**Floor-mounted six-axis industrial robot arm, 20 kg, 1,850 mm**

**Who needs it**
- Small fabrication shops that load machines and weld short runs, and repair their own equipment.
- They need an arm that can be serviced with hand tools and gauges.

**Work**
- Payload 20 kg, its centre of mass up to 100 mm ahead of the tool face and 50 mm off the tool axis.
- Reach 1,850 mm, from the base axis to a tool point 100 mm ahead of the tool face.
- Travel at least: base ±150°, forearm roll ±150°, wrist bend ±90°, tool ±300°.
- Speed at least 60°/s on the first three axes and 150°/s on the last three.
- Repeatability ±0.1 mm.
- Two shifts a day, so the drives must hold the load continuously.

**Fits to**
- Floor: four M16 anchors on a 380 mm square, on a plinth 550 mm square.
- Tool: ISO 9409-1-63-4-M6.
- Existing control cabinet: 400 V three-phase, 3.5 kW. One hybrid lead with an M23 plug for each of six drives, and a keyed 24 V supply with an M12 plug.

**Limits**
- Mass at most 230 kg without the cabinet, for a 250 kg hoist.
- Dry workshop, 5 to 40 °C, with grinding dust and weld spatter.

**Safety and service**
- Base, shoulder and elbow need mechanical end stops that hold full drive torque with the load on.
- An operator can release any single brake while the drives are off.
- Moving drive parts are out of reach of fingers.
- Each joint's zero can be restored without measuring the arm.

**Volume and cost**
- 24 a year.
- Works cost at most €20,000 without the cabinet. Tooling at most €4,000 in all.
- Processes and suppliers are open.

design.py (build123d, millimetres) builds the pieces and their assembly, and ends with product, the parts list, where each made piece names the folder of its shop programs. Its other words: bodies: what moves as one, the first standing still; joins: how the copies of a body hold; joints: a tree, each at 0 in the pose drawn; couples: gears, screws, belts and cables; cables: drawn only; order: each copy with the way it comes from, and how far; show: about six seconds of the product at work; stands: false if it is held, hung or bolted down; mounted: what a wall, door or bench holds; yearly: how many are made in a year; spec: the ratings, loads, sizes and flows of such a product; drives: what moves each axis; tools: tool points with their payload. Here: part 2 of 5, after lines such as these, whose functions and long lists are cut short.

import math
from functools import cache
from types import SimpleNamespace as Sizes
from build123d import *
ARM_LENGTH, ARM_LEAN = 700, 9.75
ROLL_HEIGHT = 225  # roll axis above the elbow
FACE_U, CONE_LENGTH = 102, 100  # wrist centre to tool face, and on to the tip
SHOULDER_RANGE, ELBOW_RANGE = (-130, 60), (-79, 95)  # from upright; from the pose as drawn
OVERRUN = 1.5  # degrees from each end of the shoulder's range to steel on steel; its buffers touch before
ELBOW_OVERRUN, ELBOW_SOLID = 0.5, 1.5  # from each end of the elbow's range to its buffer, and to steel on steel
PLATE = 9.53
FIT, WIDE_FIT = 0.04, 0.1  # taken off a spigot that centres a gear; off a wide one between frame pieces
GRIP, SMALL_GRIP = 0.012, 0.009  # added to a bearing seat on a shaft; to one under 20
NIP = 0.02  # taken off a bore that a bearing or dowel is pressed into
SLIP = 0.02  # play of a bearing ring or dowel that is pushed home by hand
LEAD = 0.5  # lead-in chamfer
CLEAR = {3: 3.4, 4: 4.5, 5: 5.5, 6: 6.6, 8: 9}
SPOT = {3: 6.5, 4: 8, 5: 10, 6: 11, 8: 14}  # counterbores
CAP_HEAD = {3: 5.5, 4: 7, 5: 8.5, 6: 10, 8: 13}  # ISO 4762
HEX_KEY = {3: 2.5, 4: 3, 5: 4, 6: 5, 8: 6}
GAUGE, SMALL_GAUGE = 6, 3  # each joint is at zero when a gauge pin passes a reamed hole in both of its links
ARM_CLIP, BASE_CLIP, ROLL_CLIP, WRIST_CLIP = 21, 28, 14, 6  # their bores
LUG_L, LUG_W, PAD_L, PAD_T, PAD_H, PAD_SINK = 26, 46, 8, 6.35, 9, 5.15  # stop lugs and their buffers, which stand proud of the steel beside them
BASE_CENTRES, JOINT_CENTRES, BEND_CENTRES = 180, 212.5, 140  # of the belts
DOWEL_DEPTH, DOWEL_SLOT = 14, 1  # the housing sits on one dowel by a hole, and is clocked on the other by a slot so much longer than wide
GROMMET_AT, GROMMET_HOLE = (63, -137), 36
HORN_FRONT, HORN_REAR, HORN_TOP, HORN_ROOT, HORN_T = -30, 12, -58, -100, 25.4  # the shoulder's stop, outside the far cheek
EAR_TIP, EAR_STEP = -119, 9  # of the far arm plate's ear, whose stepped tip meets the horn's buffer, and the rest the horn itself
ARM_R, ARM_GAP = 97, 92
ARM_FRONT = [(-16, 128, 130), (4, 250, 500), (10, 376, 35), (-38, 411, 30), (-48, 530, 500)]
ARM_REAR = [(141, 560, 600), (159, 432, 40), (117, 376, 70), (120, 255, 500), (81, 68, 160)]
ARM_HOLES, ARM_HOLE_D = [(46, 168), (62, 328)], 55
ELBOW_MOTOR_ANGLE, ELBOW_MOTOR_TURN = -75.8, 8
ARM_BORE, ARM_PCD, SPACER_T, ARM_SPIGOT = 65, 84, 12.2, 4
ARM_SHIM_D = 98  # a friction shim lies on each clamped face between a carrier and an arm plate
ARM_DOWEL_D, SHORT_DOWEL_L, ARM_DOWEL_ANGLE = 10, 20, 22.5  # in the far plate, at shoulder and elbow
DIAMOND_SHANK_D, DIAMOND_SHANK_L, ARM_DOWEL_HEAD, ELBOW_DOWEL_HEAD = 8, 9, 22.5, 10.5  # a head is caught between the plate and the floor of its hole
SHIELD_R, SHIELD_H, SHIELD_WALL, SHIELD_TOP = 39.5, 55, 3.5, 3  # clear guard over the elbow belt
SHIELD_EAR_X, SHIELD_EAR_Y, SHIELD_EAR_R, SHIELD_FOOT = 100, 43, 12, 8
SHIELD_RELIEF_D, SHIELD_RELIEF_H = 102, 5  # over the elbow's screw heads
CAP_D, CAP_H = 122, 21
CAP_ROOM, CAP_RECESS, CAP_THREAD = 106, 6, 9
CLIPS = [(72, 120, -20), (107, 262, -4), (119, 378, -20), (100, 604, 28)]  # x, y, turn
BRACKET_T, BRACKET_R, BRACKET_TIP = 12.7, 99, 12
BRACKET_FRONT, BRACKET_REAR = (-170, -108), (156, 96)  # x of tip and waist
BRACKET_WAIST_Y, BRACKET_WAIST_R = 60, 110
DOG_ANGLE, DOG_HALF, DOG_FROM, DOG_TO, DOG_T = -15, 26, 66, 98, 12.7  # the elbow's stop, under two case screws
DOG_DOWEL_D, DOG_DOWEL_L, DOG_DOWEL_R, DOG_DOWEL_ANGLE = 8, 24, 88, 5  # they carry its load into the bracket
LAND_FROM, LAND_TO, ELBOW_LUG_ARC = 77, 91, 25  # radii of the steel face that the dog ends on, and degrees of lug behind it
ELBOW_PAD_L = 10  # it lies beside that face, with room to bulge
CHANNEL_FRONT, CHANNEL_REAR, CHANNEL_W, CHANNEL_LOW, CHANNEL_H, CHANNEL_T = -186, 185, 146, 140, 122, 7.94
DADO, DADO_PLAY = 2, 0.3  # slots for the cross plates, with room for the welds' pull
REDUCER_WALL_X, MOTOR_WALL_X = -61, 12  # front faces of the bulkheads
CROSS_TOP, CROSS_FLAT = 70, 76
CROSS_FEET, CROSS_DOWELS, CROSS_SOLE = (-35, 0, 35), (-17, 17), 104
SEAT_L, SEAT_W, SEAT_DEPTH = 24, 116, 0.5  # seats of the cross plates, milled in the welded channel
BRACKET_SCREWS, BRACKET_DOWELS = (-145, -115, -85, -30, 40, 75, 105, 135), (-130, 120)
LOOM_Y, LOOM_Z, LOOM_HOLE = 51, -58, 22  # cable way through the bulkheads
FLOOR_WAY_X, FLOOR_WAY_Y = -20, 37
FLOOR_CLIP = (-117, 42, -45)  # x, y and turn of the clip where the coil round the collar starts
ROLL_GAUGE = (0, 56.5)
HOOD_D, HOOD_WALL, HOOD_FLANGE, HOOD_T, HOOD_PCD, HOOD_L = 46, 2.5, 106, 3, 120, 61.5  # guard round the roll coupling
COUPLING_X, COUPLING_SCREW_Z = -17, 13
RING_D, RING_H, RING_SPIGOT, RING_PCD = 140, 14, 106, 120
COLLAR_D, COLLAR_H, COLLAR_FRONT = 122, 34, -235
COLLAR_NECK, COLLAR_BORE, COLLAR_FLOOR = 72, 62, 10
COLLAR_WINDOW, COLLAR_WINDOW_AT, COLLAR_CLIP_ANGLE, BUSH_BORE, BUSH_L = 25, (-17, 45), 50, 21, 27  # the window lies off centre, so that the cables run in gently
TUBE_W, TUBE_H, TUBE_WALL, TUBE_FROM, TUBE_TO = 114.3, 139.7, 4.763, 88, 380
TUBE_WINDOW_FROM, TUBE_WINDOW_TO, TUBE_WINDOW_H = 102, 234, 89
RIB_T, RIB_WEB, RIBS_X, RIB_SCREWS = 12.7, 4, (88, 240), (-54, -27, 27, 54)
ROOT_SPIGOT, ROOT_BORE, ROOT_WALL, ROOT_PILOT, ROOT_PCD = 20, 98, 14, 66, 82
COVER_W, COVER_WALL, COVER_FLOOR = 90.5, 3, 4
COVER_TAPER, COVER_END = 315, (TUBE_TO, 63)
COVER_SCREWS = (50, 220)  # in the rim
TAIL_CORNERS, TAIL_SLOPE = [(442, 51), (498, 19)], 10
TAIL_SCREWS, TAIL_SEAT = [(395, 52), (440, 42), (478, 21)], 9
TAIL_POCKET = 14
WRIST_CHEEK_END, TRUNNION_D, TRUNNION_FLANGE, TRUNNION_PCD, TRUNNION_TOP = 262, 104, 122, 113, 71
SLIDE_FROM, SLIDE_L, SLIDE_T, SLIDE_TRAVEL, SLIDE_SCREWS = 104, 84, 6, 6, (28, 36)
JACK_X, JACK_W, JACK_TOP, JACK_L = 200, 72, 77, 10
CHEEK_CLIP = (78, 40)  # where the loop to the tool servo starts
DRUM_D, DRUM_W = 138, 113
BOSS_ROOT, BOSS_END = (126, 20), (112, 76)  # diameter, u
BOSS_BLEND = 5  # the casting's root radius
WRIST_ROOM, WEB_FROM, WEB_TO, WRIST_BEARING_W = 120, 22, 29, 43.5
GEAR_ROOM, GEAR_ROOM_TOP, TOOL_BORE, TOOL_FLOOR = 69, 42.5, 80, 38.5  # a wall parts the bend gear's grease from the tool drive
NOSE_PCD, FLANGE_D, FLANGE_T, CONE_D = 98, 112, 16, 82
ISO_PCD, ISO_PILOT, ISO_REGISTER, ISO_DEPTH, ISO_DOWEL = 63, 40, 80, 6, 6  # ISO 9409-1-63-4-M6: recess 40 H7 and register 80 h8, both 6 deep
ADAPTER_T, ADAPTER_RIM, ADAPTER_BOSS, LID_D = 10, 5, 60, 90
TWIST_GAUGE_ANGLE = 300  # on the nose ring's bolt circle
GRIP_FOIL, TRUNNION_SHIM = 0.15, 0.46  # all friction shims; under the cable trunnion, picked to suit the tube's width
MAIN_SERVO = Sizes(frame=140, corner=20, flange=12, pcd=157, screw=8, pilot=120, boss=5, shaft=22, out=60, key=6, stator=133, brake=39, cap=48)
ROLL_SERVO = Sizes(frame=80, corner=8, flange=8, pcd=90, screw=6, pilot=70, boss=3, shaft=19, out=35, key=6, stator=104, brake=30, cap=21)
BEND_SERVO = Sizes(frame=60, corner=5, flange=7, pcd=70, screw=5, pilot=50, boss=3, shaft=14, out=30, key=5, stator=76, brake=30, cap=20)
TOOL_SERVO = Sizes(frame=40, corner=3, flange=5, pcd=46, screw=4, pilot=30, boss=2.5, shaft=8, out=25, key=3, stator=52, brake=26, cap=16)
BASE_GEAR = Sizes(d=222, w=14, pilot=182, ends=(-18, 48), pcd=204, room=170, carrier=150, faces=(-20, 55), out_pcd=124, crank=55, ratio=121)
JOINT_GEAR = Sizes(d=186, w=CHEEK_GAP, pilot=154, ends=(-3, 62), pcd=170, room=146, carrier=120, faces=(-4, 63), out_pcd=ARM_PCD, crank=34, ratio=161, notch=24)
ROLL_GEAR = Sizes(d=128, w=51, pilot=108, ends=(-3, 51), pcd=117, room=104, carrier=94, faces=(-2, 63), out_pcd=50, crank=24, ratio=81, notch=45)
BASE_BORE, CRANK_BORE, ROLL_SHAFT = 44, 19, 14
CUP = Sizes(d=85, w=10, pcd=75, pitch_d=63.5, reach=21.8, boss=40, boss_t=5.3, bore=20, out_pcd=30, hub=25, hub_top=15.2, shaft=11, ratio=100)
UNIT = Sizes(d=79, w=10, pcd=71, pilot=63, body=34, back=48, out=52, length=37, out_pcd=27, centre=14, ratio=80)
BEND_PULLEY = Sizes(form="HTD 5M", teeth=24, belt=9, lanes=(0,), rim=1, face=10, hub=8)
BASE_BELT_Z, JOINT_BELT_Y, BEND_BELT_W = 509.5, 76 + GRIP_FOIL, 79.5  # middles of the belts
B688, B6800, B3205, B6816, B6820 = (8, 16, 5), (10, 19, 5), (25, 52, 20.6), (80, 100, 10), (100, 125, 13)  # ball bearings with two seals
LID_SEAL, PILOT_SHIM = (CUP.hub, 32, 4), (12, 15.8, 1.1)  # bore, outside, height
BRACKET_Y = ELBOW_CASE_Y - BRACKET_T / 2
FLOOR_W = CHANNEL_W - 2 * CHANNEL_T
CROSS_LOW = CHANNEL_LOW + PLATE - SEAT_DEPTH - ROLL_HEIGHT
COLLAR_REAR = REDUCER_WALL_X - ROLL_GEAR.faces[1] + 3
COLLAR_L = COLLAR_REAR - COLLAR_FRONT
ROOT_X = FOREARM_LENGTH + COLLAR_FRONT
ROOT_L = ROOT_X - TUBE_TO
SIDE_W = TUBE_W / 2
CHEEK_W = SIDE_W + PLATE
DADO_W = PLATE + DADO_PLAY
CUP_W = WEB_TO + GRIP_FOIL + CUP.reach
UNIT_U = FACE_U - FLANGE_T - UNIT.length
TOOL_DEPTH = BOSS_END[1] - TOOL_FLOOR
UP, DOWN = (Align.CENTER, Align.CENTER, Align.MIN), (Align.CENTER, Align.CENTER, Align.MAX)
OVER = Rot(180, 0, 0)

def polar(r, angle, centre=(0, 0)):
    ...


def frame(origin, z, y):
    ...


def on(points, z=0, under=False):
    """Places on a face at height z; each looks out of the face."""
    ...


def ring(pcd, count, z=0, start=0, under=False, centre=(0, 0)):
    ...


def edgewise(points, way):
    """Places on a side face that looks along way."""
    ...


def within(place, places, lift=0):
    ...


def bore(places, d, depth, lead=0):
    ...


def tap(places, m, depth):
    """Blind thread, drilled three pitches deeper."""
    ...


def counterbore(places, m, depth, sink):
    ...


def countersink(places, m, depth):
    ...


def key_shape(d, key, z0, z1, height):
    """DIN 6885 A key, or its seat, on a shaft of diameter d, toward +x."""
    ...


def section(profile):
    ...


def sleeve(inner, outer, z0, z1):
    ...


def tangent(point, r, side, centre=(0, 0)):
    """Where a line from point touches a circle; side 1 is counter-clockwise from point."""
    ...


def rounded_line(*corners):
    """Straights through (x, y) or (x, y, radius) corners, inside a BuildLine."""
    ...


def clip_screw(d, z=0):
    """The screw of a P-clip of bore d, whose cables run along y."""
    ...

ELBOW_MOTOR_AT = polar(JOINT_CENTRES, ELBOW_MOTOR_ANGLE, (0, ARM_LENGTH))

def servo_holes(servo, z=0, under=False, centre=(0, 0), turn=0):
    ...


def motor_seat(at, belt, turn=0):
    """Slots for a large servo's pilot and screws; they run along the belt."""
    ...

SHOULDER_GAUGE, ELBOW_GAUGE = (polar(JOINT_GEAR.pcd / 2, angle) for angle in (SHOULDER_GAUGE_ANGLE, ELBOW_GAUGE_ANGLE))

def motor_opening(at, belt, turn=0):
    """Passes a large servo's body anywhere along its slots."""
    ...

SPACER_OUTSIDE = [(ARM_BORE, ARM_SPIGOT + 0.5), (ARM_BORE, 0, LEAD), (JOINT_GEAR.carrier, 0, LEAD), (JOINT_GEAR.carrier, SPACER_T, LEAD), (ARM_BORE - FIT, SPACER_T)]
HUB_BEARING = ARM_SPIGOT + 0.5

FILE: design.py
HUB_SEAT = HUB_BEARING + B3205[2]
HUB_END, HUB_LIP = HUB_SEAT + 1.5, 46  # the hub reaches through the arm plate, so that its bearing lies next to the pulley
JOINT_SPACER = [(50, HUB_BEARING), *SPACER_OUTSIDE, (ARM_BORE - FIT, SPACER_T + ARM_SPIGOT, LEAD), (50, SPACER_T + ARM_SPIGOT, LEAD)]
INPUT_HUB = [(B3205[1] - NIP, HUB_BEARING, LEAD), *SPACER_OUTSIDE, (ARM_BORE - FIT, HUB_END, LEAD), (HUB_LIP, HUB_END), (HUB_LIP, HUB_SEAT), (B3205[1] - NIP, HUB_SEAT)]
JOINT_CAP = [(0, CAP_RECESS), (CAP_ROOM, CAP_RECESS), (CAP_ROOM, 0), (CAP_D, 0), (CAP_D, CAP_H, 0.8), (0, CAP_H)]
CRANK_END, CRANK_PLAY = 2, 0.1  # the crank takes the shaft's torque, and the bearing all of the belts' pull
SHAFT_FROM, PULLEY_SEAT, SHAFT_END, SHAFT_COLLAR = -40, 27.5, 57.5, 31  # from the hub's face
INPUT_SHAFT = [(0, SHAFT_FROM), (CRANK_BORE - CRANK_PLAY, SHAFT_FROM, 0.8), (CRANK_BORE - CRANK_PLAY, CRANK_END + 0.5), (SHAFT_COLLAR, CRANK_END + 0.5), (SHAFT_COLLAR, HUB_BEARING), (B3205[0] + GRIP, HUB_BEARING),
               (B3205[0] + GRIP, PULLEY_SEAT, LEAD), (MAIN_SERVO.shaft - 0.02, PULLEY_SEAT), (MAIN_SERVO.shaft - 0.02, SHAFT_END, 0.8), (0, SHAFT_END)]
INPUT_KEYS = [(CRANK_BORE, 6, SHAFT_FROM + 2, SHAFT_FROM + 24), (MAIN_SERVO.shaft, 6, SHAFT_END - 27, SHAFT_END - 2)]  # shaft, key, from, to
ARM_DOWELS = [polar(ARM_PCD / 2, ARM_DOWEL_ANGLE + turn) for turn in (0, 180)]
ELBOW_DOWELS = [(x, ARM_LENGTH - y) for x, y in ARM_DOWELS]


def spacer(profile):
    with BuildPart(mode=Mode.PRIVATE) as disc:
        revolve(section(profile), Axis.Z)
        bore(ring(ARM_PCD, 8, SPACER_T), CLEAR[8], SPACER_T)
    return disc.part


def make_joint_spacer():
    return spacer(JOINT_SPACER)


def make_input_hub():
    with BuildPart() as hub:
        add(spacer(INPUT_HUB))
        bore(on(ARM_DOWELS, SPACER_T), ARM_DOWEL_D + SLIP, SPACER_T)
    return hub.part


def make_arm_shim():
    with BuildPart() as shim:
        revolve(sleeve(ARM_BORE + 0.4, ARM_SHIM_D, 0, GRIP_FOIL), Axis.Z)
        bore(ring(ARM_PCD, 8, GRIP_FOIL), CLEAR[8], GRIP_FOIL)
        bore(on(ARM_DOWELS, GRIP_FOIL), ARM_DOWEL_D + 0.4, GRIP_FOIL)
    return shim.part


def keyed_shaft(profile, keys):
    with BuildPart() as shaft:
        revolve(section(profile), Axis.Z)
        for seat in keys:
            add(key_shape(*seat, seat[1]), mode=Mode.SUBTRACT)
    return shaft.part


def make_input_shaft():
    return keyed_shaft(INPUT_SHAFT, INPUT_KEYS)


def make_joint_cap():
    with BuildPart() as cap:
        revolve(section(JOINT_CAP), Axis.Z)
        tap(on([(0, 0)], CAP_RECESS, True), 6, CAP_THREAD)
    return cap.part


# ---- Upper arm
ARM_ENDS = [(0, 0), (0, ARM_LENGTH)]
ARM_CLIPS = [Pos(x, y) * Rot(0, 0, turn) * OVER for x, y, turn in CLIPS]
FORWARD_STOP, REAR_STOP = (Rot(0, 0, lean) for lean in (SHOULDER_RANGE[0] - OVERRUN, SHOULDER_RANGE[1] + OVERRUN))  # the cheek, seen from the arm at its stops
SHIELD_SEAT = Pos(0, ARM_LENGTH, PLATE) * Rot(0, 0, ELBOW_MOTOR_ANGLE)  # on the near plate
SHIELD_EARS = [(SHIELD_EAR_X, side * SHIELD_EAR_Y) for side in (-1, 1)]


def arm_blank():
    elbow = ARM_ENDS[1]
    front = [tangent(ARM_FRONT[0], ARM_R, 1), *ARM_FRONT, tangent(ARM_FRONT[-1], ARM_R, -1, elbow)]
    rear = [tangent(ARM_REAR[0], ARM_R, 1, elbow), *ARM_REAR, tangent(ARM_REAR[-1], ARM_R, -1)]
    with BuildPart(mode=Mode.PRIVATE) as plate:
        with BuildSketch():
            with BuildLine():
                rounded_line(*front)
                ThreePointArc(front[-1], (0, ARM_LENGTH + ARM_R), rear[0])
                rounded_line(*rear)
                ThreePointArc(rear[-1], (0, -ARM_R), front[0])
            make_face()
        extrude(amount=PLATE, dir=(0, 0, 1))
        bore(on(ARM_HOLES, PLATE), ARM_HOLE_D, PLATE)
        bore([p for end in ARM_ENDS for p in ring(ARM_PCD, 8, PLATE, centre=end)], CLEAR[8], PLATE)
    return plate.part


def make_near_arm_plate():
    with BuildPart() as plate:
        add(arm_blank())
        bore(on(ARM_ENDS, under=True), ARM_BORE, PLATE, LEAD)
        extrude(motor_seat(ELBOW_MOTOR_AT, ELBOW_MOTOR_ANGLE, ELBOW_MOTOR_TURN), PLATE, mode=Mode.SUBTRACT)
        bore(within(SHIELD_SEAT, on(SHIELD_EARS)), 4, PLATE)
        bore(within(Pos(*ARM_ENDS[1]), on([ELBOW_GAUGE], PLATE)), GAUGE, PLATE)
    return plate.part


def make_far_arm_plate():
    with BuildPart() as plate:
        add(arm_blank())
        with BuildSketch():
            with Locations(REAR_STOP * Pos(HORN_REAR, EAR_TIP)):
                Polygon((PAD_SINK, 0), (20, 3), (51, 49), (0, 29), (0, EAR_STEP), (PAD_SINK, EAR_STEP), align=None)
        extrude(amount=PLATE)
        bore(on(ARM_ENDS, PLATE), ARM_BORE, PLATE, LEAD)
        bore(on(ARM_DOWELS + ELBOW_DOWELS, PLATE), DIAMOND_SHANK_D, PLATE)  # this plate alone clocks both carriers
        bore(on([SHOULDER_GAUGE], PLATE), GAUGE, PLATE)
        extrude(motor_opening(ELBOW_MOTOR_AT, ELBOW_MOTOR_ANGLE, ELBOW_MOTOR_TURN), PLATE, mode=Mode.SUBTRACT)
        tap([p * clip_screw(ARM_CLIP) for p in ARM_CLIPS], 4, 5.4)
    return plate.part


def make_elbow_guard():
    """x runs from the elbow axis to the motor."""
    with BuildPart() as guard:
        with BuildSketch() as outline:
            SlotCenterPoint((JOINT_CENTRES / 2, 0), (0, 0), 2 * SHIELD_R)
            with Locations((SHIELD_EAR_X, SHIELD_R), (SHIELD_EAR_X, -SHIELD_R)):
                Circle(SHIELD_EAR_R)
            fillet([v for v in outline.vertices() if abs(v.X - SHIELD_EAR_X) < 2 * SHIELD_EAR_R and abs(abs(v.Y) - SHIELD_R) < 0.01], 12)
        extrude(amount=SHIELD_H)
        with BuildSketch():
            SlotCenterPoint((JOINT_CENTRES / 2, 0), (0, 0), 2 * (SHIELD_R - SHIELD_WALL))
        extrude(amount=SHIELD_H - SHIELD_TOP, mode=Mode.SUBTRACT)
        bore([OVER], SHIELD_RELIEF_D, SHIELD_RELIEF_H)
        counterbore(on(SHIELD_EARS, SHIELD_H), 4, SHIELD_H, SHIELD_H - SHIELD_FOOT)
    return guard.part


# ---- Elbow head
CROSS_PLATES = (CHANNEL_FRONT, REDUCER_WALL_X, MOTOR_WALL_X)
CROSS_SCREWS = [(x + PLATE / 2, y) for x in CROSS_PLATES for y in CROSS_FEET]
CROSS_PINS = [(x + PLATE / 2, y) for x in CROSS_PLATES for y in CROSS_DOWELS]
CROSS_DOWEL_D, CROSS_DOWEL_L, CROSS_DOWEL_DEPTH = 5, 16, 9
FLOOR_CLIP_SEAT = Pos(*FLOOR_CLIP[:2], PLATE) * Rot(0, 0, FLOOR_CLIP[2])
DOG_SCREWS = [polar(JOINT_GEAR.pcd / 2, side * 15) for side in (-1, 1)]
DOG_DOWELS = [polar(DOG_DOWEL_R, side * DOG_DOWEL_ANGLE) for side in (-1, 1)]
DOG_DOWEL_SEATS = [polar(DOG_DOWEL_R, DOG_ANGLE + side * DOG_DOWEL_ANGLE) for side in (-1, 1)]  # in the bracket
DOG_SINK = 8.2
ELBOW_PAD_SEAT = Rot(0, 0, ELBOW_OVERRUN - ELBOW_SOLID) * Pos(0, PAD_T)  # floor of the step in an elbow stop lug
RING_STEP, RING_OPENING = 3, B6816[1] - 5
RING_RELIEF = 0.3  # under the ring's spigot, so that only its flange bears on the front plate
RING_FLOAT = 0.5  # the roll bearing slides this far each way, since the reducer locates the collar


def make_elbow_bracket():
    (front, front_waist), (rear, rear_waist) = BRACKET_FRONT, BRACKET_REAR
    start, end = tangent((front_waist, BRACKET_WAIST_Y), BRACKET_R, 1), tangent((rear_waist, BRACKET_WAIST_Y), BRACKET_R, -1)
    tip = CHANNEL_LOW - BRACKET_TIP
    with BuildPart() as bracket:
        with BuildSketch():
            with BuildLine():
                rounded_line(end, (rear_waist, BRACKET_WAIST_Y, BRACKET_WAIST_R), (rear, tip), (rear, CHANNEL_LOW), (front, CHANNEL_LOW), (front, tip), (front_waist, BRACKET_WAIST_Y, BRACKET_WAIST_R), start)
                ThreePointArc(start, (0, -BRACKET_R), end)
            make_face()
        extrude(amount=BRACKET_T, dir=(0, 0, 1))
        bore([OVER], JOINT_GEAR.pilot, BRACKET_T, LEAD)
        bore(ring(JOINT_GEAR.pcd, 12, BRACKET_T), CLEAR[8], BRACKET_T)
        tap(edgewise([(x, CHANNEL_LOW, BRACKET_T / 2) for x in BRACKET_SCREWS], (0, 1, 0)), 6, 12)
        bore(edgewise([(x, CHANNEL_LOW, BRACKET_T / 2) for x in BRACKET_DOWELS], (0, 1, 0)), 6 - NIP, 11)
        bore(on([ELBOW_GAUGE], BRACKET_T), GAUGE, BRACKET_T)
        bore(on(DOG_DOWEL_SEATS, BRACKET_T), DOG_DOWEL_D + SLIP, BRACKET_T, LEAD)
    return bracket.part


def make_stop_dog():
    with BuildPart() as dog:
        with BuildSketch(Plane.XZ.rotated((0, 0, -DOG_HALF))):
            with Locations((DOG_FROM, 0)):
                Rectangle(DOG_TO - DOG_FROM, DOG_T, align=Align.MIN)
        revolve(axis=Axis.Z, revolution_arc=2 * DOG_HALF)
        counterbore(on(DOG_SCREWS, DOG_T), 8, DOG_T, DOG_SINK)
        bore(on(DOG_DOWELS, DOG_T), DOG_DOWEL_D - NIP, DOG_T, LEAD)
    return dog.part


def make_elbow_stop_lug():
    """About the elbow axis. y = 0 is its land, which stops the dog before the channel or the forearm can meet the upper arm; the pad stands proud of it in a step."""
    with BuildPart() as lug:
        with BuildSketch(Plane.XZ):
            with Locations((DOG_FROM, 0)):
                Rectangle(LAND_TO - DOG_FROM, PLATE, align=(Align.MIN, Align.CENTER))
        revolve(axis=Axis.Z, revolution_arc=ELBOW_LUG_ARC)
        with BuildSketch():
            with Locations(ELBOW_PAD_SEAT):
                RectangleRounded(LAND_FROM, 2 * PAD_T, LAND_FROM - DOG_FROM - ELBOW_PAD_L, align=(Align.MIN, Align.MAX))
        extrude(amount=PLATE / 2, both=True, mode=Mode.SUBTRACT)
    return lug.part


def make_elbow_stop_pad():
    with BuildPart() as pad:
        Box(ELBOW_PAD_L, PAD_H, PAD_T, align=UP)
    return pad.part


def cross_seats():
    with BuildSketch(Plane.XY.offset(PLATE), mode=Mode.PRIVATE) as seats:
        with Locations(*[(x + PLATE / 2, 0) for x in CROSS_PLATES]):
            RectangleRounded(SEAT_L, SEAT_W, 10)
    return seats.sketch


def bracket_slot():
    """For the bracket's rear dowel; it takes up what the channel's welds shrink"""
    with BuildSketch(Plane.XY.offset(PLATE), mode=Mode.PRIVATE) as slot:
        with Locations((BRACKET_DOWELS[1], BRACKET_Y)):
            SlotCenterToCenter(DOWEL_SLOT, 6 + SLIP)
    return slot.sketch


def make_channel_floor():
    with BuildPart() as floor:
        with BuildSketch():
            with Locations((CHANNEL_FRONT, 0)):
                Rectangle(CHANNEL_REAR - CHANNEL_FRONT, FLOOR_W, align=(Align.MIN, Align.CENTER))
            with Locations((FLOOR_WAY_X, FLOOR_WAY_Y)):
                Circle(GROMMET_HOLE / 2, mode=Mode.SUBTRACT)
        extrude(amount=PLATE)
        bore(on([(x, BRACKET_Y) for x in BRACKET_SCREWS], PLATE), CLEAR[6], PLATE)
        bore(on([(BRACKET_DOWELS[0], BRACKET_Y)], PLATE), 6, PLATE)
        extrude(bracket_slot(), -PLATE, mode=Mode.SUBTRACT)
        extrude(cross_seats(), -SEAT_DEPTH, mode=Mode.SUBTRACT)
        bore(on(CROSS_SCREWS, PLATE), CLEAR[5], PLATE)
        bore(on(CROSS_PINS, PLATE), CROSS_DOWEL_D, PLATE)
        bore([FLOOR_CLIP_SEAT * clip_screw(ROLL_CLIP)], 4, PLATE)
    return floor.part


def make_channel_side():
    with BuildPart() as side:
        with Locations((CHANNEL_FRONT, 0)):
            Box(CHANNEL_REAR - CHANNEL_FRONT, CHANNEL_H, CHANNEL_T, align=(Align.MIN, Align.CENTER, Align.MIN))
        with Locations(*[(x + PLATE / 2, 0, CHANNEL_T) for x in CROSS_PLATES]):
            Box(DADO_W, CHANNEL_H, DADO, align=DOWN, mode=Mode.SUBTRACT)
    return side.part


def cross_plate(flat):
    """A plate across the channel about the roll axis; z = PLATE is its front."""
    half, rim = FLOOR_W / 2 + DADO - DADO_PLAY, CHANNEL_LOW + CHANNEL_H - ROLL_HEIGHT
    top = [(half, rim), (flat / 2, CROSS_TOP), (-flat / 2, CROSS_TOP), (-half, rim)] if flat else [(half, CROSS_TOP), (-half, CROSS_TOP)]
    with BuildPart(mode=Mode.PRIVATE) as plate:
        with BuildSketch():
            Polygon((-half, CROSS_LOW + 3), (-CROSS_SOLE / 2, CROSS_LOW), (CROSS_SOLE / 2, CROSS_LOW), (half, CROSS_LOW + 3), *top, align=None)
        extrude(amount=PLATE)
        tap(edgewise([(x, CROSS_LOW, PLATE / 2) for x in CROSS_FEET], (0, -1, 0)), 5, 12.5)
        bore(edgewise([(x, CROSS_LOW, PLATE / 2) for x in CROSS_DOWELS], (0, -1, 0)), CROSS_DOWEL_D - NIP, CROSS_DOWEL_DEPTH)
        if flat:
            bore(on([(-LOOM_Y, LOOM_Z)], PLATE), LOOM_HOLE, PLATE)
    return plate.part


def make_front_plate():
    with BuildPart() as plate:
        add(cross_plate(0))
        bore([Pos(0, 0, PLATE)], RING_SPIGOT, RING_STEP, LEAD)
        bore([Pos(0, 0, PLATE)], RING_OPENING, PLATE)
        bore(ring(RING_PCD, 6, PLATE), CLEAR[5], PLATE)
        bore(on([ROLL_GAUGE], PLATE), SMALL_GAUGE, PLATE)
    return plate.part


def make_reducer_wall():
    with BuildPart() as plate:
        add(cross_plate(CROSS_FLAT))
        bore([Pos(0, 0, PLATE)], ROLL_GEAR.pilot, PLATE, LEAD)
        bore(ring(ROLL_GEAR.pcd, 8, PLATE, 22.5), CLEAR[5], PLATE)
        bore(ring(HOOD_PCD, 2, PLATE), 4, PLATE)
    return plate.part


def make_motor_wall():
    with BuildPart() as plate:
        add(cross_plate(CROSS_FLAT))
        bore([OVER], ROLL_SERVO.pilot, PLATE, LEAD)
        bore(servo_holes(ROLL_SERVO, PLATE), 6, PLATE)
    return plate.part


def make_coupling_guard():
    """Hangs from the reducer wall, whose rear face is z = 0."""
    access = REDUCER_WALL_X + PLATE - COUPLING_X - COUPLING_SCREW_Z
    with BuildPart() as guard:
        with BuildSketch():
            Circle(HOOD_FLANGE / 2)
            SlotCenterToCenter(HOOD_PCD, 9)
        extrude(amount=-HOOD_T)
        Cylinder(HOOD_D / 2, HOOD_L, align=DOWN)
        bore([Pos()], HOOD_D - 2 * HOOD_WALL, HOOD_L)
        bore(ring(HOOD_PCD, 2), CLEAR[4], HOOD_T)
        bore(edgewise([(0, HOOD_D / 2, access)], (0, 1, 0)), 8, HOOD_D / 2)  # for the key of the motor's set screw
    return guard.part


RING_SEAT, RING_FLOOR = B6816[1] + SLIP, B6816[2] + 2 * RING_FLOAT - RING_STEP
BEARING_RING = [(RING_SEAT, RING_RELIEF - RING_STEP, LEAD), (RING_SPIGOT - WIDE_FIT, RING_RELIEF - RING_STEP, LEAD), (RING_SPIGOT - WIDE_FIT, 0), (RING_D, 0), (RING_D, RING_H, 1.5), (RING_OPENING, RING_H),
                (RING_OPENING, RING_FLOOR), (RING_SEAT, RING_FLOOR)]
COLLAR_SEAT = COLLAR_REAR - CHANNEL_FRONT - RING_STEP + RING_FLOAT
ROLL_COLLAR = [(24, 0), (COLLAR_NECK - FIT, 0, LEAD), (COLLAR_NECK - FIT, COLLAR_SEAT - 2), (B6816[0] + GRIP, COLLAR_SEAT - 2, 1), (B6816[0] + GRIP, COLLAR_SEAT + B6816[2]), (B6816[0] + 5, COLLAR_SEAT + B6816[2]),
               (B6816[0] + 5, COLLAR_L - COLLAR_H), (COLLAR_D, COLLAR_L - COLLAR_H, LEAD), (COLLAR_D, COLLAR_L, 0.8), (ROOT_PILOT, COLLAR_L, LEAD), (ROOT_PILOT, COLLAR_L - 4),
               (COLLAR_BORE, COLLAR_L - 4), (COLLAR_BORE, COLLAR_FLOOR), (24, COLLAR_FLOOR)]


COLLAR_WAY = frame((COLLAR_WINDOW_AT[0], COLLAR_NECK / 2 + 2, COLLAR_WINDOW_AT[1]), (0, 1, 0), (0, 0, 1))
COLLAR_CLIP = Rot(0, 0, COLLAR_CLIP_ANGLE) * frame((COLLAR_NECK / 2, 0, COLLAR_WINDOW_AT[1] - 1.5), (1, 0, 0), (0, -1, 0))


def make_bearing_ring():
    with BuildPart() as housing:
        revolve(section(BEARING_RING), Axis.Z)
        tap(ring(RING_PCD, 6, under=True), 5, 8.5)
        bore(on([ROLL_GAUGE], RING_H), SMALL_GAUGE, RING_H)
    return housing.part


def make_roll_collar():
    with BuildPart() as collar:
        revolve(section(ROLL_COLLAR), Axis.Z)
        bore(ring(ROLL_GEAR.out_pcd, 12, COLLAR_FLOOR), CLEAR[6], COLLAR_FLOOR)
        tap(ring(ROOT_PCD, 6, COLLAR_L, 30), 6, 13)
        bore([COLLAR_WAY], COLLAR_WINDOW, COLLAR_NECK / 2 + 2)
        bore([COLLAR_CLIP * clip_screw(ROLL_CLIP)], 4, COLLAR_NECK / 2)
        bore(on([ROLL_GAUGE], COLLAR_L - COLLAR_H, True), SMALL_GAUGE, 6)
    return collar.part


def make_window_bush():
    """Lines the collar's window, and stands proud of both of its edges."""
    with BuildPart() as bush:
        with Locations(COLLAR_WAY):
            Cylinder(COLLAR_WINDOW / 2 - 0.1, BUSH_L, align=DOWN)
            Cylinder(BUSH_BORE / 2, BUSH_L, align=DOWN, mode=Mode.SUBTRACT)
        revolve(sleeve(COLLAR_BORE - 2, COLLAR_NECK + 2, 0, COLLAR_L), Axis.Z, mode=Mode.INTERSECT)
    return bush.part


# ---- Forearm; side pieces have z = w
ROOT_D = math.ceil(math.hypot(TUBE_W, TUBE_H))
INSIDE_W, INSIDE_H = TUBE_W - 2 * TUBE_WALL - 0.1, TUBE_H - 2 * TUBE_WALL - 0.1  # ribs and root are milled to the measured batch of tube

FOREARM_ROOT = [(56, -3), (ROOT_PILOT - WIDE_FIT, -3, LEAD), (ROOT_PILOT - WIDE_FIT, 0), (COLLAR_D - 2, 0), (ROOT_D, ROOT_L), (ROOT_D, ROOT_L + ROOT_SPIGOT), (ROOT_BORE, ROOT_L + ROOT_SPIGOT, LEAD), (ROOT_BORE, ROOT_WALL), (56, ROOT_WALL)]
ROOT_SCREW_X, ROOT_SCREWS = TUBE_TO - ROOT_SPIGOT / 2, (-38, 0, 38)
RIB_MIDDLES = [x + RIB_T / 2 for x in RIBS_X]
CHEEK_SCREWS = [(x, y) for x in RIB_MIDDLES for y in RIB_SCREWS]
CHEEK_DOWELS = [(x, 0) for x in RIB_MIDDLES]
TAIL_HOLES = [(x, side * y) for x, y in TAIL_SCREWS for side in (-1, 1)]
SLIDE_HOLES = [(BEND_CENTRES + a * SLIDE_SCREWS[0], b * SLIDE_SCREWS[1]) for a in (-1, 1) for b in (-1, 1)]
JACK_HOLES = [(JACK_X + JACK_L / 2, y) for y in (-10, 10)]
WRIST_CHEEK_R = TUBE_H / 2 - COVER_WALL - 0.1
BEND_GAUGE = ((B6820[1] + DRUM_D) / 4, 0)
CHEEK_CLIP_SEAT = Pos(*CHEEK_CLIP, CHEEK_W) * Rot(0, 0, 90)


def rim_screws(half):
    return [p for side in (-1, 1) for p in edgewise([(x, side * half, SIDE_W + PLATE / 2) for x in COVER_SCREWS], (0, side, 0))]


def make_forearm_root():
    with BuildPart() as root:
        revolve(section(FOREARM_ROOT), Axis.Z)
        Box(TUBE_W, TUBE_H, 4 * ROOT_L, mode=Mode.INTERSECT)
        with BuildSketch(Plane.XY.offset(ROOT_L)):
            Rectangle(ROOT_D, ROOT_D)
            RectangleRounded(INSIDE_W, INSIDE_H, 4, mode=Mode.SUBTRACT)
        extrude(amount=ROOT_SPIGOT, mode=Mode.SUBTRACT)
        bore(ring(ROOT_PCD, 6, ROOT_WALL, 30), CLEAR[6], ROOT_WALL)
        for side in (-1, 1):
            tap(edgewise([(x, side * INSIDE_H / 2, ROOT_X - ROOT_SCREW_X) for x in ROOT_SCREWS], (0, side, 0)), 5, 9)
            tap(edgewise([(side * SIDE_W, y, ROOT_X - x) for x, y in TAIL_HOLES], (side, 0, 0)), 4, 8)
    return root.part


def tube_root_screws():
    return [p for side in (-1, 1) for p in edgewise([(ROOT_SCREW_X, side * TUBE_H / 2, z) for z in ROOT_SCREWS], (0, side, 0))]


def make_forearm_tube():
    with BuildPart() as tube:
        with BuildSketch(Plane.YZ.offset(TUBE_FROM)):
            Rectangle(TUBE_H, TUBE_W)
            Rectangle(TUBE_H - 2 * TUBE_WALL, TUBE_W - 2 * TUBE_WALL, mode=Mode.SUBTRACT)
        extrude(amount=TUBE_TO - TUBE_FROM)
        with BuildSketch():
            with Locations(((TUBE_WINDOW_FROM + TUBE_WINDOW_TO) / 2, 0)):
                RectangleRounded(TUBE_WINDOW_TO - TUBE_WINDOW_FROM, TUBE_WINDOW_H, 8)
        extrude(amount=SIDE_W, both=True, mode=Mode.SUBTRACT)
        bore(on(CHEEK_SCREWS + CHEEK_DOWELS, SIDE_W), CLEAR[5], TUBE_W)
        countersink(tube_root_screws(), 5, TUBE_WALL)
    return tube.part


def rib(window):
    with BuildPart() as plate:
        with BuildSketch():
            RectangleRounded(INSIDE_W, INSIDE_H, 3)
            if window:
                RectangleRounded(INSIDE_W - 38, INSIDE_H - 24, 12, mode=Mode.SUBTRACT)
        extrude(amount=RIB_T)
        if not window:
            with BuildSketch(Plane.XY.offset(RIB_T)):
                RectangleRounded(INSIDE_W - 38, INSIDE_H - 24, 12)
            extrude(amount=RIB_WEB - RIB_T, mode=Mode.SUBTRACT)
        for side in (-1, 1):
            tap(edgewise([(side * INSIDE_W / 2, y, RIB_T / 2) for y in RIB_SCREWS], (side, 0, 0)), 5, 12)
            bore(edgewise([(side * INSIDE_W / 2, 0, RIB_T / 2)], (side, 0, 0)), 5 - NIP, 11)
    return plate.part


def make_front_rib():
    return rib(False)


def make_rear_rib():
    return rib(True)


def wrist_cheek_blank():
    with BuildPart(mode=Mode.PRIVATE) as cheek:
        with BuildSketch(Plane.XY.offset(SIDE_W)):
            with BuildLine():
                rounded_line((0, -WRIST_CHEEK_R), (WRIST_CHEEK_END, -WRIST_CHEEK_R, 5), (WRIST_CHEEK_END, WRIST_CHEEK_R, 5), (0, WRIST_CHEEK_R))
                ThreePointArc((0, WRIST_CHEEK_R), (-WRIST_CHEEK_R, 0), (0, -WRIST_CHEEK_R))
            make_face()
        extrude(amount=PLATE)
        bore([Pos(0, 0, CHEEK_W)], TRUNNION_D, PLATE, LEAD)
        bore(ring(TRUNNION_PCD, 8, CHEEK_W, 22.5), 4, PLATE)
        bore(on(CHEEK_SCREWS, CHEEK_W), CLEAR[5], PLATE)
        bore(on(CHEEK_DOWELS, CHEEK_W), 5, PLATE)
        tap(rim_screws(WRIST_CHEEK_R), 3, 8)
    return cheek.part


def make_gear_cheek():
    with BuildPart() as cheek:
        add(wrist_cheek_blank())
        with BuildSketch(Plane.XY.offset(SIDE_W)):
            with Locations((BEND_CENTRES + 13, 0)):
                RectangleRounded(82, 48, 12)
            with Locations(*SLIDE_HOLES):
                SlotCenterToCenter(SLIDE_TRAVEL, CLEAR[5])
        extrude(amount=PLATE, mode=Mode.SUBTRACT)
        bore(on(JACK_HOLES, CHEEK_W), 4, PLATE)
    return cheek.part


def make_cable_cheek():
    with BuildPart() as cheek:
        add(wrist_cheek_blank())
        with BuildSketch(Plane.XY.offset(SIDE_W)):
            with Locations(((TUBE_WINDOW_FROM + TUBE_WINDOW_TO) / 2, 0)):
                RectangleRounded(TUBE_WINDOW_TO - TUBE_WINDOW_FROM, TUBE_WINDOW_H, 8)
        extrude(amount=PLATE, mode=Mode.SUBTRACT)
        bore([CHEEK_CLIP_SEAT * clip_screw(WRIST_CLIP)], 4, PLATE)
        bore(on([BEND_GAUGE], CHEEK_W), SMALL_GAUGE, PLATE)
    return cheek.part


def cover_outline(inset, corner=None):
    r, (x, y) = TUBE_H / 2 - inset, COVER_END
    end = [(x - inset, side * (y - inset), corner) if corner else (x, side * y) for side in (-1, 1)]
    with BuildSketch(Plane.XY.offset(SIDE_W), mode=Mode.PRIVATE) as outline:
        with BuildLine():
            rounded_line((0, -r), (COVER_TAPER, -r, 300), *end, (COVER_TAPER, r, 300), (0, r))
            ThreePointArc((0, r), (-r, 0), (0, -r))
        make_face()
    return outline.sketch


def make_side_cover():
    with BuildPart() as cover:
        extrude(cover_outline(0), COVER_W - SIDE_W)
        extrude(cover_outline(COVER_WALL, 10), COVER_W - SIDE_W - COVER_FLOOR, mode=Mode.SUBTRACT)
        countersink(rim_screws(TUBE_H / 2), 3, COVER_WALL)
    return cover.part


def make_root_cheek():
    (x0, y0), (x1, y1), (x2, y2) = COVER_END, *TAIL_CORNERS
    with BuildPart() as cheek:
        with BuildSketch(Plane.XY.offset(SIDE_W)):
            with BuildLine():
                rounded_line((x0, y0), (x0, -y0), (x1, -y1, 60), (x2, -y2), (x2, y2), (x1, y1, 60), (x0, y0))
            make_face()
        extrude(amount=COVER_W - SIDE_W)
        split(bisect_by=Plane(Location((x0, 0, COVER_W), (0, TAIL_SLOPE, 0))), keep=Keep.BOTTOM)
        with BuildSketch(Plane.XY.offset(SIDE_W)) as pocket:
            Polygon((x0 + 6, -42), (x1 - 6, -33), (x2 - 28, -12), (x2 - 28, 12), (x1 - 6, 33), (x0 + 6, 42), align=None)
            fillet(pocket.vertices(), 10)
        extrude(amount=TAIL_POCKET, mode=Mode.SUBTRACT)
        counterbore(on(TAIL_HOLES, COVER_W), 4, COVER_W - SIDE_W, COVER_W - SIDE_W - TAIL_SEAT)
    return cheek.part


def make_motor_slide():
    end = SLIDE_FROM + SLIDE_L
    with BuildPart() as slide:
        with BuildSketch(Plane.XY.offset(SIDE_W)):
            with Locations((SLIDE_FROM + SLIDE_L / 2, 0)):
                RectangleRounded(SLIDE_L, SLIDE_L, 6)
        extrude(amount=-SLIDE_T)
        with Locations((end - 4, 0, SIDE_W)):
            Box(8, 16, JACK_TOP - SIDE_W, align=UP)
        bore(on([(BEND_CENTRES, 0)], SIDE_W - SLIDE_T, True), BEND_SERVO.pilot, SLIDE_T, LEAD)
        bore(servo_holes(BEND_SERVO, SIDE_W, centre=(BEND_CENTRES, 0)) + on(SLIDE_HOLES, SIDE_W), 5, SLIDE_T)
        bore(edgewise([(end, 0, JACK_W)], (1, 0, 0)), 4, 8)
    return slide.part


def make_jack_block():
    with BuildPart() as block:
        with Locations((JACK_X + JACK_L / 2, 0, CHEEK_W)):
            Box(JACK_L, 32, JACK_TOP - CHEEK_W, align=UP)
        bore(on(JACK_HOLES, JACK_TOP), CLEAR[4], JACK_TOP - CHEEK_W)
        bore(edgewise([(JACK_X + JACK_L, 0, JACK_W)], (1, 0, 0)), CLEAR[4], JACK_L)
    return block.part


# ---- Bend axis
BEARING_TOP = WRIST_BEARING_W + B6820[2]


def trunnion_outside(seat):
    return [(B6820[0] - SLIP, WRIST_BEARING_W, 0.8), (B6820[0] - SLIP, BEARING_TOP), (TRUNNION_D - WIDE_FIT, BEARING_TOP, 0.3), (TRUNNION_D - WIDE_FIT, seat), (TRUNNION_FLANGE, seat), (TRUNNION_FLANGE, TRUNNION_TOP, LEAD)]


LID_W, HUB_TOP = CUP_W + CUP.w, CUP_W + CUP.hub_top
GEAR_TRUNNION = [(66, WRIST_BEARING_W), *trunnion_outside(CHEEK_W), (LID_D, TRUNNION_TOP, 1), (LID_D, LID_W - 1), (CUP.d, LID_W - 1, LEAD), (CUP.d, CUP_W), (66, CUP_W, LEAD)]
CABLE_TRUNNION = [(88, WRIST_BEARING_W, 1), *trunnion_outside(CHEEK_W + TRUNNION_SHIM), (88, TRUNNION_TOP, 2)]
LID_TOP, LID_BEARING = LID_W + 6.2, HUB_TOP + 0.5
LID_GROOVE = (LID_D - 3.2, LID_W + 1.8, 2.65)  # root, from, width; for a 2 mm cord
LID_BOSS = 44
INPUT_LID = [(LID_SEAL[1], HUB_TOP - LID_SEAL[2] - 0.2, 0.3), (66, HUB_TOP - LID_SEAL[2] - 0.2), (66, LID_W), (LID_D - FIT, LID_W, LEAD), (LID_D - FIT, LID_TOP), (LID_BOSS, LID_TOP), (LID_BOSS, LID_BEARING + B6800[2] + 1.2, LEAD),
             (16.5, LID_BEARING + B6800[2] + 1.2), (16.5, LID_BEARING + B6800[2]), (B6800[1] + SLIP, LID_BEARING + B6800[2]), (B6800[1] + SLIP, LID_BEARING, 0.3), (28, LID_BEARING), (28, HUB_TOP), (LID_SEAL[1], HUB_TOP)]
CLAMP_W = WEB_TO + GRIP_FOIL + CUP.boss_t
CLAMP_TOP = CLAMP_W + 3.5
END_PLAY = 0.1  # of the bend shaft; the pilot shim is picked to leave it, and takes the wave generator's thrust into the cup
SHIM_SEAT = CLAMP_TOP - B688[2] - END_PLAY - PILOT_SHIM[2]
CLAMP_FLOOR = SHIM_SEAT - 1  # blind, to keep the grease in
CUP_CLAMP = [(0, WEB_FROM + 1), (CUP.bore - FIT, WEB_FROM + 1, LEAD), (CUP.bore - FIT, CLAMP_W), (CUP.boss, CLAMP_W, LEAD), (CUP.boss, CLAMP_TOP, LEAD), (B688[1] + SLIP, CLAMP_TOP, 0.3), (B688[1] + SLIP, SHIM_SEAT),
             (12, SHIM_SEAT), (12, CLAMP_FLOOR), (0, CLAMP_FLOOR)]
BEND_END = BEND_BELT_W + BEND_PULLEY.face / 2 + BEND_PULLEY.rim
BEND_SHAFT = [(0, CLAMP_TOP - B688[2]), (B688[0] + SMALL_GRIP, CLAMP_TOP - B688[2], LEAD), (B688[0] + SMALL_GRIP, CLAMP_TOP), (10.4, CLAMP_TOP), (10.4, CLAMP_TOP + 2), (14, CLAMP_TOP + 2), (14, CUP_W), (CUP.shaft - 0.02, CUP_W),
              (CUP.shaft - 0.02, HUB_TOP - 0.2), (B6800[0] + SMALL_GRIP, HUB_TOP - 0.2), (B6800[0] + SMALL_GRIP, LID_BEARING + B6800[2]), (B6800[0] - 0.02, LID_BEARING + B6800[2] + 0.5),
              (B6800[0] - 0.02, BEND_END, LEAD), (0, BEND_END)]
BEND_KEYS = [(CUP.shaft, 4, CUP_W + 1.5, CUP_W + 13.5), (B6800[0], 3, BEND_END - 11.5, BEND_END - 1.5)]
NOSE_FACE = frame((-BOSS_END[1], 0, 0), (-1, 0, 0), (0, 0, -1))  # on the wrist body


def trunnion(profile):
    with BuildPart(mode=Mode.PRIVATE) as hub:
        revolve(section(profile), Axis.Z)
        bore(ring(TRUNNION_PCD, 8, TRUNNION_TOP, 22.5), CLEAR[4], TRUNNION_TOP - CHEEK_W)
    return hub.part


def make_gear_trunnion():
    with BuildPart() as hub:
        add(trunnion(GEAR_TRUNNION))
        bore(ring(CUP.pcd, 12, CUP_W), 4, CUP_W - WRIST_BEARING_W)
    return hub.part


def make_cable_trunnion():
    return trunnion(CABLE_TRUNNION)


def holed_ring(inner, outer, thickness, pcd, start=0):
    with BuildPart() as shim:
        revolve(sleeve(inner, outer, 0, thickness), Axis.Z)
        bore(ring(pcd, 8, thickness, start), CLEAR[4], thickness)
    return shim.part


def make_trunnion_shim():
    return holed_ring(TRUNNION_D + 0.4, TRUNNION_FLANGE, TRUNNION_SHIM, TRUNNION_PCD, 22.5)


def make_input_lid():
    root, z, width = LID_GROOVE
    with BuildPart() as lid:
        revolve(section(INPUT_LID), Axis.Z)
        revolve(sleeve(root, LID_D, z, z + width), Axis.Z, mode=Mode.SUBTRACT)
        bore(ring(CUP.pcd, 12, LID_TOP), CLEAR[4], LID_TOP - LID_W)
    return lid.part


def make_cup_clamp():
    with BuildPart() as clamp:
        revolve(section(CUP_CLAMP), Axis.Z)
        bore(ring(CUP.out_pcd, 8, CLAMP_TOP), CLEAR[4], CLAMP_TOP - CLAMP_W)
    return clamp.part


def make_bend_shaft():
    return keyed_shaft(BEND_SHAFT, BEND_KEYS)


def wrist_blank(stock=0):
    """The drum and its nose, with stock on the three faces that are milled."""
    (root_d, root_u), (end_d, end_u) = BOSS_ROOT, BOSS_END
    with BuildPart(mode=Mode.PRIVATE) as blank:
        with Locations(frame((-root_u, 0, 0), (-1, 0, 0), (0, 0, -1))):
            Cone(root_d / 2, (end_d - stock * (root_d - end_d) / (end_u - root_u)) / 2, end_u - root_u + stock, align=UP)
        Cylinder(DRUM_D / 2, 2 * DRUM_W)
        fillet(blank.edges().filter_by(GeomType.BSPLINE), BOSS_BLEND)
        Box(2 * DRUM_D, 2 * DRUM_D, DRUM_W + 2 * stock, mode=Mode.INTERSECT)
    return blank.part


def wrist_room(reach):
    """The cored room on the cable side of the web."""
    with BuildPart(mode=Mode.PRIVATE) as room:
        with Locations((0, 0, WEB_FROM)):
            Cylinder(WRIST_ROOM / 2, WEB_FROM + reach, align=DOWN)
        fillet(room.edges().group_by(Axis.Z)[-1], 4)
    return room.part


def make_wrist_body():
    half = DRUM_W / 2
    with BuildPart() as body:
        add(wrist_blank())
        bore([Pos(0, 0, half), Pos(0, 0, -half) * OVER], B6820[1] - NIP, half - WRIST_BEARING_W, LEAD)
        bore([Pos(0, 0, half)], WRIST_ROOM, half - GEAR_ROOM_TOP)
        bore([Pos(0, 0, half)], GEAR_ROOM, half - WEB_TO)
        add(wrist_room(half), mode=Mode.SUBTRACT)
        bore([Pos(0, 0, WEB_TO)], CUP.bore, WEB_TO - WEB_FROM, LEAD)
        bore(ring(CUP.out_pcd, 8, WEB_TO), 4, WEB_TO - WEB_FROM)
        bore([NOSE_FACE], TOOL_BORE, TOOL_DEPTH, LEAD)
        tap(within(NOSE_FACE, ring(NOSE_PCD, 6, start=30)), 4, 9)
        bore(on([BEND_GAUGE], -half, True), SMALL_GAUGE, 5)
    return body.part


# ---- Tool axis; z = u
NOSE_TOP, FLANGE_U, ADAPTER_U = FACE_U - FLANGE_T - 1, FACE_U - FLANGE_T, UNIT_U - ADAPTER_T
NOSE_SEAT, NOSE_SINK, FLANGE_SINK, RECESS_U = UNIT_U + UNIT.w, 4.5, 5.5, FACE_U - ISO_DEPTH
TWIST_GAUGE = polar(NOSE_PCD / 2, TWIST_GAUGE_ANGLE)
NOSE_RING = [(UNIT.pilot, NOSE_SEAT, LEAD), (TOOL_BORE - WIDE_FIT, NOSE_SEAT, LEAD), (TOOL_BORE - WIDE_FIT, BOSS_END[1]), (BOSS_END[0], BOSS_END[1], LEAD), (BOSS_END[0], NOSE_TOP, LEAD), (UNIT.pilot, NOSE_TOP)]
MOTOR_ADAPTER = [(TOOL_SERVO.pilot, ADAPTER_U, LEAD), (ADAPTER_BOSS, ADAPTER_U, LEAD), (ADAPTER_BOSS, UNIT_U - ADAPTER_RIM), (UNIT.d, UNIT_U - ADAPTER_RIM, LEAD), (UNIT.d, UNIT_U),
                 (UNIT.back, UNIT_U, 0.3), (UNIT.back, UNIT_U - 2.5), (TOOL_SERVO.pilot, UNIT_U - 2.5)]
TOOL_FLANGE = [(0, FLANGE_U - 4), (UNIT.centre - FIT, FLANGE_U - 4, LEAD), (UNIT.centre - FIT, FLANGE_U), (FLANGE_D, FLANGE_U, LEAD), (FLANGE_D, RECESS_U, 1), (ISO_REGISTER - FIT, RECESS_U),
               (ISO_REGISTER - FIT, FACE_U, LEAD), (ISO_PILOT, FACE_U, LEAD), (ISO_PILOT, RECESS_U), (0, RECESS_U)]
CONE_TIP, CONE_SPIGOT = 1.2, 5
TEACH_CONE = [(0, -CONE_SPIGOT), (ISO_PILOT - FIT, -CONE_SPIGOT, LEAD), (ISO_PILOT - FIT, 0), (CONE_D, 0), (CONE_D, 1), (CONE_TIP, CONE_LENGTH), (0, CONE_LENGTH)]


def make_nose_ring():
    with BuildPart() as nose:
        revolve(section(NOSE_RING), Axis.Z)
        counterbore(ring(NOSE_PCD, 6, NOSE_TOP, 30), 4, NOSE_TOP - BOSS_END[1], NOSE_SINK)
        tap(ring(UNIT.pcd, 6, NOSE_SEAT, under=True), 4, 12)
        bore(on([TWIST_GAUGE], NOSE_TOP), SMALL_GAUGE, 6)
    return nose.part


def make_motor_adapter():
    with BuildPart() as adapter:
        revolve(section(MOTOR_ADAPTER), Axis.Z)
        bore(ring(UNIT.pcd, 6, UNIT_U), CLEAR[4], ADAPTER_T)
        bore(servo_holes(TOOL_SERVO, ADAPTER_U, True)[::2], 4, ADAPTER_T)
    return adapter.part


def make_tool_flange():
    with BuildPart() as flange:
        revolve(section(TOOL_FLANGE), Axis.Z)
        counterbore(ring(UNIT.out_pcd, 6, RECESS_U), 5, RECESS_U - FLANGE_U, FLANGE_SINK)
        bore([Pos(0, 0, RECESS_U)], 6, FLANGE_T)
        tap(ring(ISO_PCD, 4, FACE_U, 45), 6, 10)
        bore(on([(ISO_PCD / 2, 0)], FACE_U), ISO_DOWEL, 8)
        bore(on([TWIST_GAUGE], RECESS_U), SMALL_GAUGE, FLANGE_T)
    return flange.part


def make_teach_cone():
    with BuildPart() as cone:
        revolve(section(TEACH_CONE), Axis.Z)
        tap(on([(0, 0)], -CONE_SPIGOT, True), 6, 12)
    return cone.part


# ---- Bought: servos. z = 0 is the flange's face, the shaft points along +z and the plug along +y
def servo_outline(s, z):
    """The body's square, with a scallop behind each flange screw."""
    with BuildSketch(Plane.XY.offset(z), mode=Mode.PRIVATE) as outline:
        RectangleRounded(s.frame, s.frame, s.corner)
        with PolarLocations(s.pcd / 2 + s.screw, 4, 45):
            SlotCenterToCenter(2 * s.screw, 2 * s.screw + 1, mode=Mode.SUBTRACT)
        with PolarLocations(s.pcd / 2 + s.screw + 2, 4, 45):
            Rectangle(2 * s.screw, s.frame, mode=Mode.SUBTRACT)
    return outline.sketch


def make_servo_stator(s):
    with BuildPart() as stator:
        with BuildSketch():
            RectangleRounded(s.frame, s.frame, s.corner)
        extrude(amount=-s.flange)
        extrude(servo_outline(s, -s.flange), s.flange - s.stator)
        if s is ROLL_SERVO:  # ribs along the extruded body
            with Locations(*[Rot(0, 0, turn) * Pos(s.frame / 2, y, -s.flange) for turn in range(0, 360, 90) for y in (-21, -17, 17, 21)]):
                Box(2.4, 2, s.stator, align=DOWN, mode=Mode.SUBTRACT)
        Cylinder((s.pilot - FIT) / 2, s.boss, align=UP)
        with BuildSketch(Plane.XY.offset(s.boss)):  # ribbed end shield
            Circle(0.44 * s.pilot)
            Circle(0.29 * s.pilot, mode=Mode.SUBTRACT)
            for turn in (45, 135):
                Rectangle(s.pilot, 0.04 * s.pilot, rotation=turn, mode=Mode.SUBTRACT)
            Circle(0.2 * s.pilot)
        extrude(amount=-s.boss, mode=Mode.SUBTRACT)
        bore(servo_holes(s), CLEAR[s.screw], s.flange)
        bore([Pos()], s.shaft + 3.1, s.stator)
        bore([Pos(0, 0, -1.5 * s.flange)], 0.5 * s.frame + 1, s.stator - 2.5 * s.flange)
        for z in (-1.5 * s.flange, -s.stator + 2.5 * s.flange):  # room round the winding heads
            bore([Pos(0, 0, z)], 0.8 * s.frame, 1.5 * s.flange)
    return stator.part


def make_servo_rotor(s):
    journal, disc, tail = s.shaft + 3, -s.stator - 0.5 * s.brake, -s.stator - s.brake
    with BuildPart() as rotor:
        revolve(section([(0, s.out), (s.shaft - 0.02, s.out, LEAD), (s.shaft - 0.02, 1), (journal, 1), (journal, -1.5 * s.flange - 0.1), (0.5 * s.frame, -1.5 * s.flange - 0.1),
                         (0.5 * s.frame, s.flange - s.stator + 0.1), (journal, s.flange - s.stator + 0.1), (journal, disc), (0.6 * s.frame, disc), (0.6 * s.frame, disc - 3), (s.shaft / 2, disc - 3),
                         (s.shaft / 2, tail - 0.3 * s.cap), (0.35 * s.frame, tail - 0.3 * s.cap), (0.35 * s.frame, tail - 0.3 * s.cap - 1.5), (0, tail - 0.3 * s.cap - 1.5)]), Axis.Z)
        add(key_shape(s.shaft, s.key, 0.4 * s.out, s.out - 2, s.key))
        bore([Pos(0, 0, s.out)], s.shaft / 4, s.shaft / 2)
    return rotor.part


def plug_seat(s):
    """The middle of the socket's face, looking out."""
    return frame((0, s.frame / 2 + (18 if s is MAIN_SERVO else 3), -s.stator - s.brake / 2), (0, 1, 0), (0, 0, 1))


def make_servo_brake(s):
    with BuildPart() as brake:
        extrude(servo_outline(s, -s.stator), -s.brake)
        with Locations(plug_seat(s)):
            Box(0.28 * s.frame + 4, s.brake, s.frame / 4, align=DOWN)
        if s is MAIN_SERVO:  # sunk heads of the four tie screws
            for head in ring(146, 4, -s.stator - s.brake, 58, True):
                revolve(head * sleeve(CAP_HEAD[5], SPOT[5] + 1, -5, 0), Axis(head), mode=Mode.SUBTRACT)
                with BuildSketch(head):
                    RegularPolygon(HEX_KEY[5] / 2, 6, major_radius=False)
                extrude(amount=-2.5, mode=Mode.SUBTRACT)
        bore([Pos(0, 0, -s.stator)], s.shaft + 4, s.brake)
        bore([Pos(0, 0, -s.stator - 0.5 * s.brake + 0.3)], 0.6 * s.frame + 2, 3.6)
    return brake.part


def make_servo_encoder(s):
    z = -s.stator - s.brake
    with BuildPart() as cap:
        if s is MAIN_SERVO:
            for height, size in ((0, 0.69 * s.frame), (s.cap, 0.6 * s.frame)):
                with BuildSketch(Plane.XY.offset(z - height)) as outline:
                    Rectangle(size, size)
                    chamfer(outline.vertices(), 0.24 * size)
            loft()
            with Locations((0, 0, z - 5)):  # cooling grooves
                for turn in range(0, 360, 45):
                    with Locations(Rot(0, 0, turn)):
                        with Locations(*[(0.34 * s.frame + 4 * (turn % 90 > 0), y) for y in ((-6, 6) if turn % 90 else (-18, -6, 6, 18))]):
                            Box(11, 5, s.cap, align=DOWN, mode=Mode.SUBTRACT)
            port = frame((0, 0.36 * s.frame, z - s.cap / 2), (0, 1, 0), (0, 0, 1))  # capped socket for a separate encoder lead
            with Locations(port):
                Cylinder(11, 12, align=DOWN)
            bore([port], 14, 2)
        else:
            extrude(servo_outline(s, z), -s.cap)
        bore([Pos(0, 0, z)], 0.44 * s.frame, 0.55 * s.cap)
    return cap.part


PLUG_H, SMALL_PLUG_H = 36, 11


def make_servo_plug(s):
    with BuildPart() as plug:
        if s is MAIN_SERVO:
            revolve(section([(0, 0), (36, 0), (36, 22, 2), (24, 22), (24, PLUG_H, 1.5), (0, PLUG_H)]), Axis.Z)
        else:
            Box(0.28 * s.frame + 4, s.brake, SMALL_PLUG_H, align=UP)
            chamfer(plug.faces().sort_by(Axis.Z)[-1].edges(), 1.5)
    return plug.part


# ---- Bought: cycloidal reducers; pins and lobes are drawn smooth
RACE = 17  # depth of a main bearing and its seal


def make_gear_case(g):
    z0, z1 = g.ends
    with BuildPart() as case:
        revolve(sleeve(g.carrier + 0.2, g.pilot - FIT, z0, z1), Axis.Z)
        revolve(sleeve(g.room, g.d, 0, g.w), Axis.Z)
        revolve(sleeve(0, g.room, z0 + 3, z1 - 3), Axis.Z, mode=Mode.SUBTRACT)
        if g is BASE_GEAR:
            bore(ring(g.pcd, 8, g.w), CLEAR[8], g.w)
        else:
            revolve(section([(g.d - 2, g.w / 2), (g.d + 1, g.w / 2 - 1.5), (g.d + 1, g.w / 2 + 1.5)]), Axis.Z, mode=Mode.SUBTRACT)  # seam of the two pin rings
            with PolarLocations(g.d / 2, 5, g.notch):
                Box(4, 13, g.w, align=UP, mode=Mode.SUBTRACT)
            for places, m, depth in case_threads(g):
                bore(places, m, depth)
    return case.part
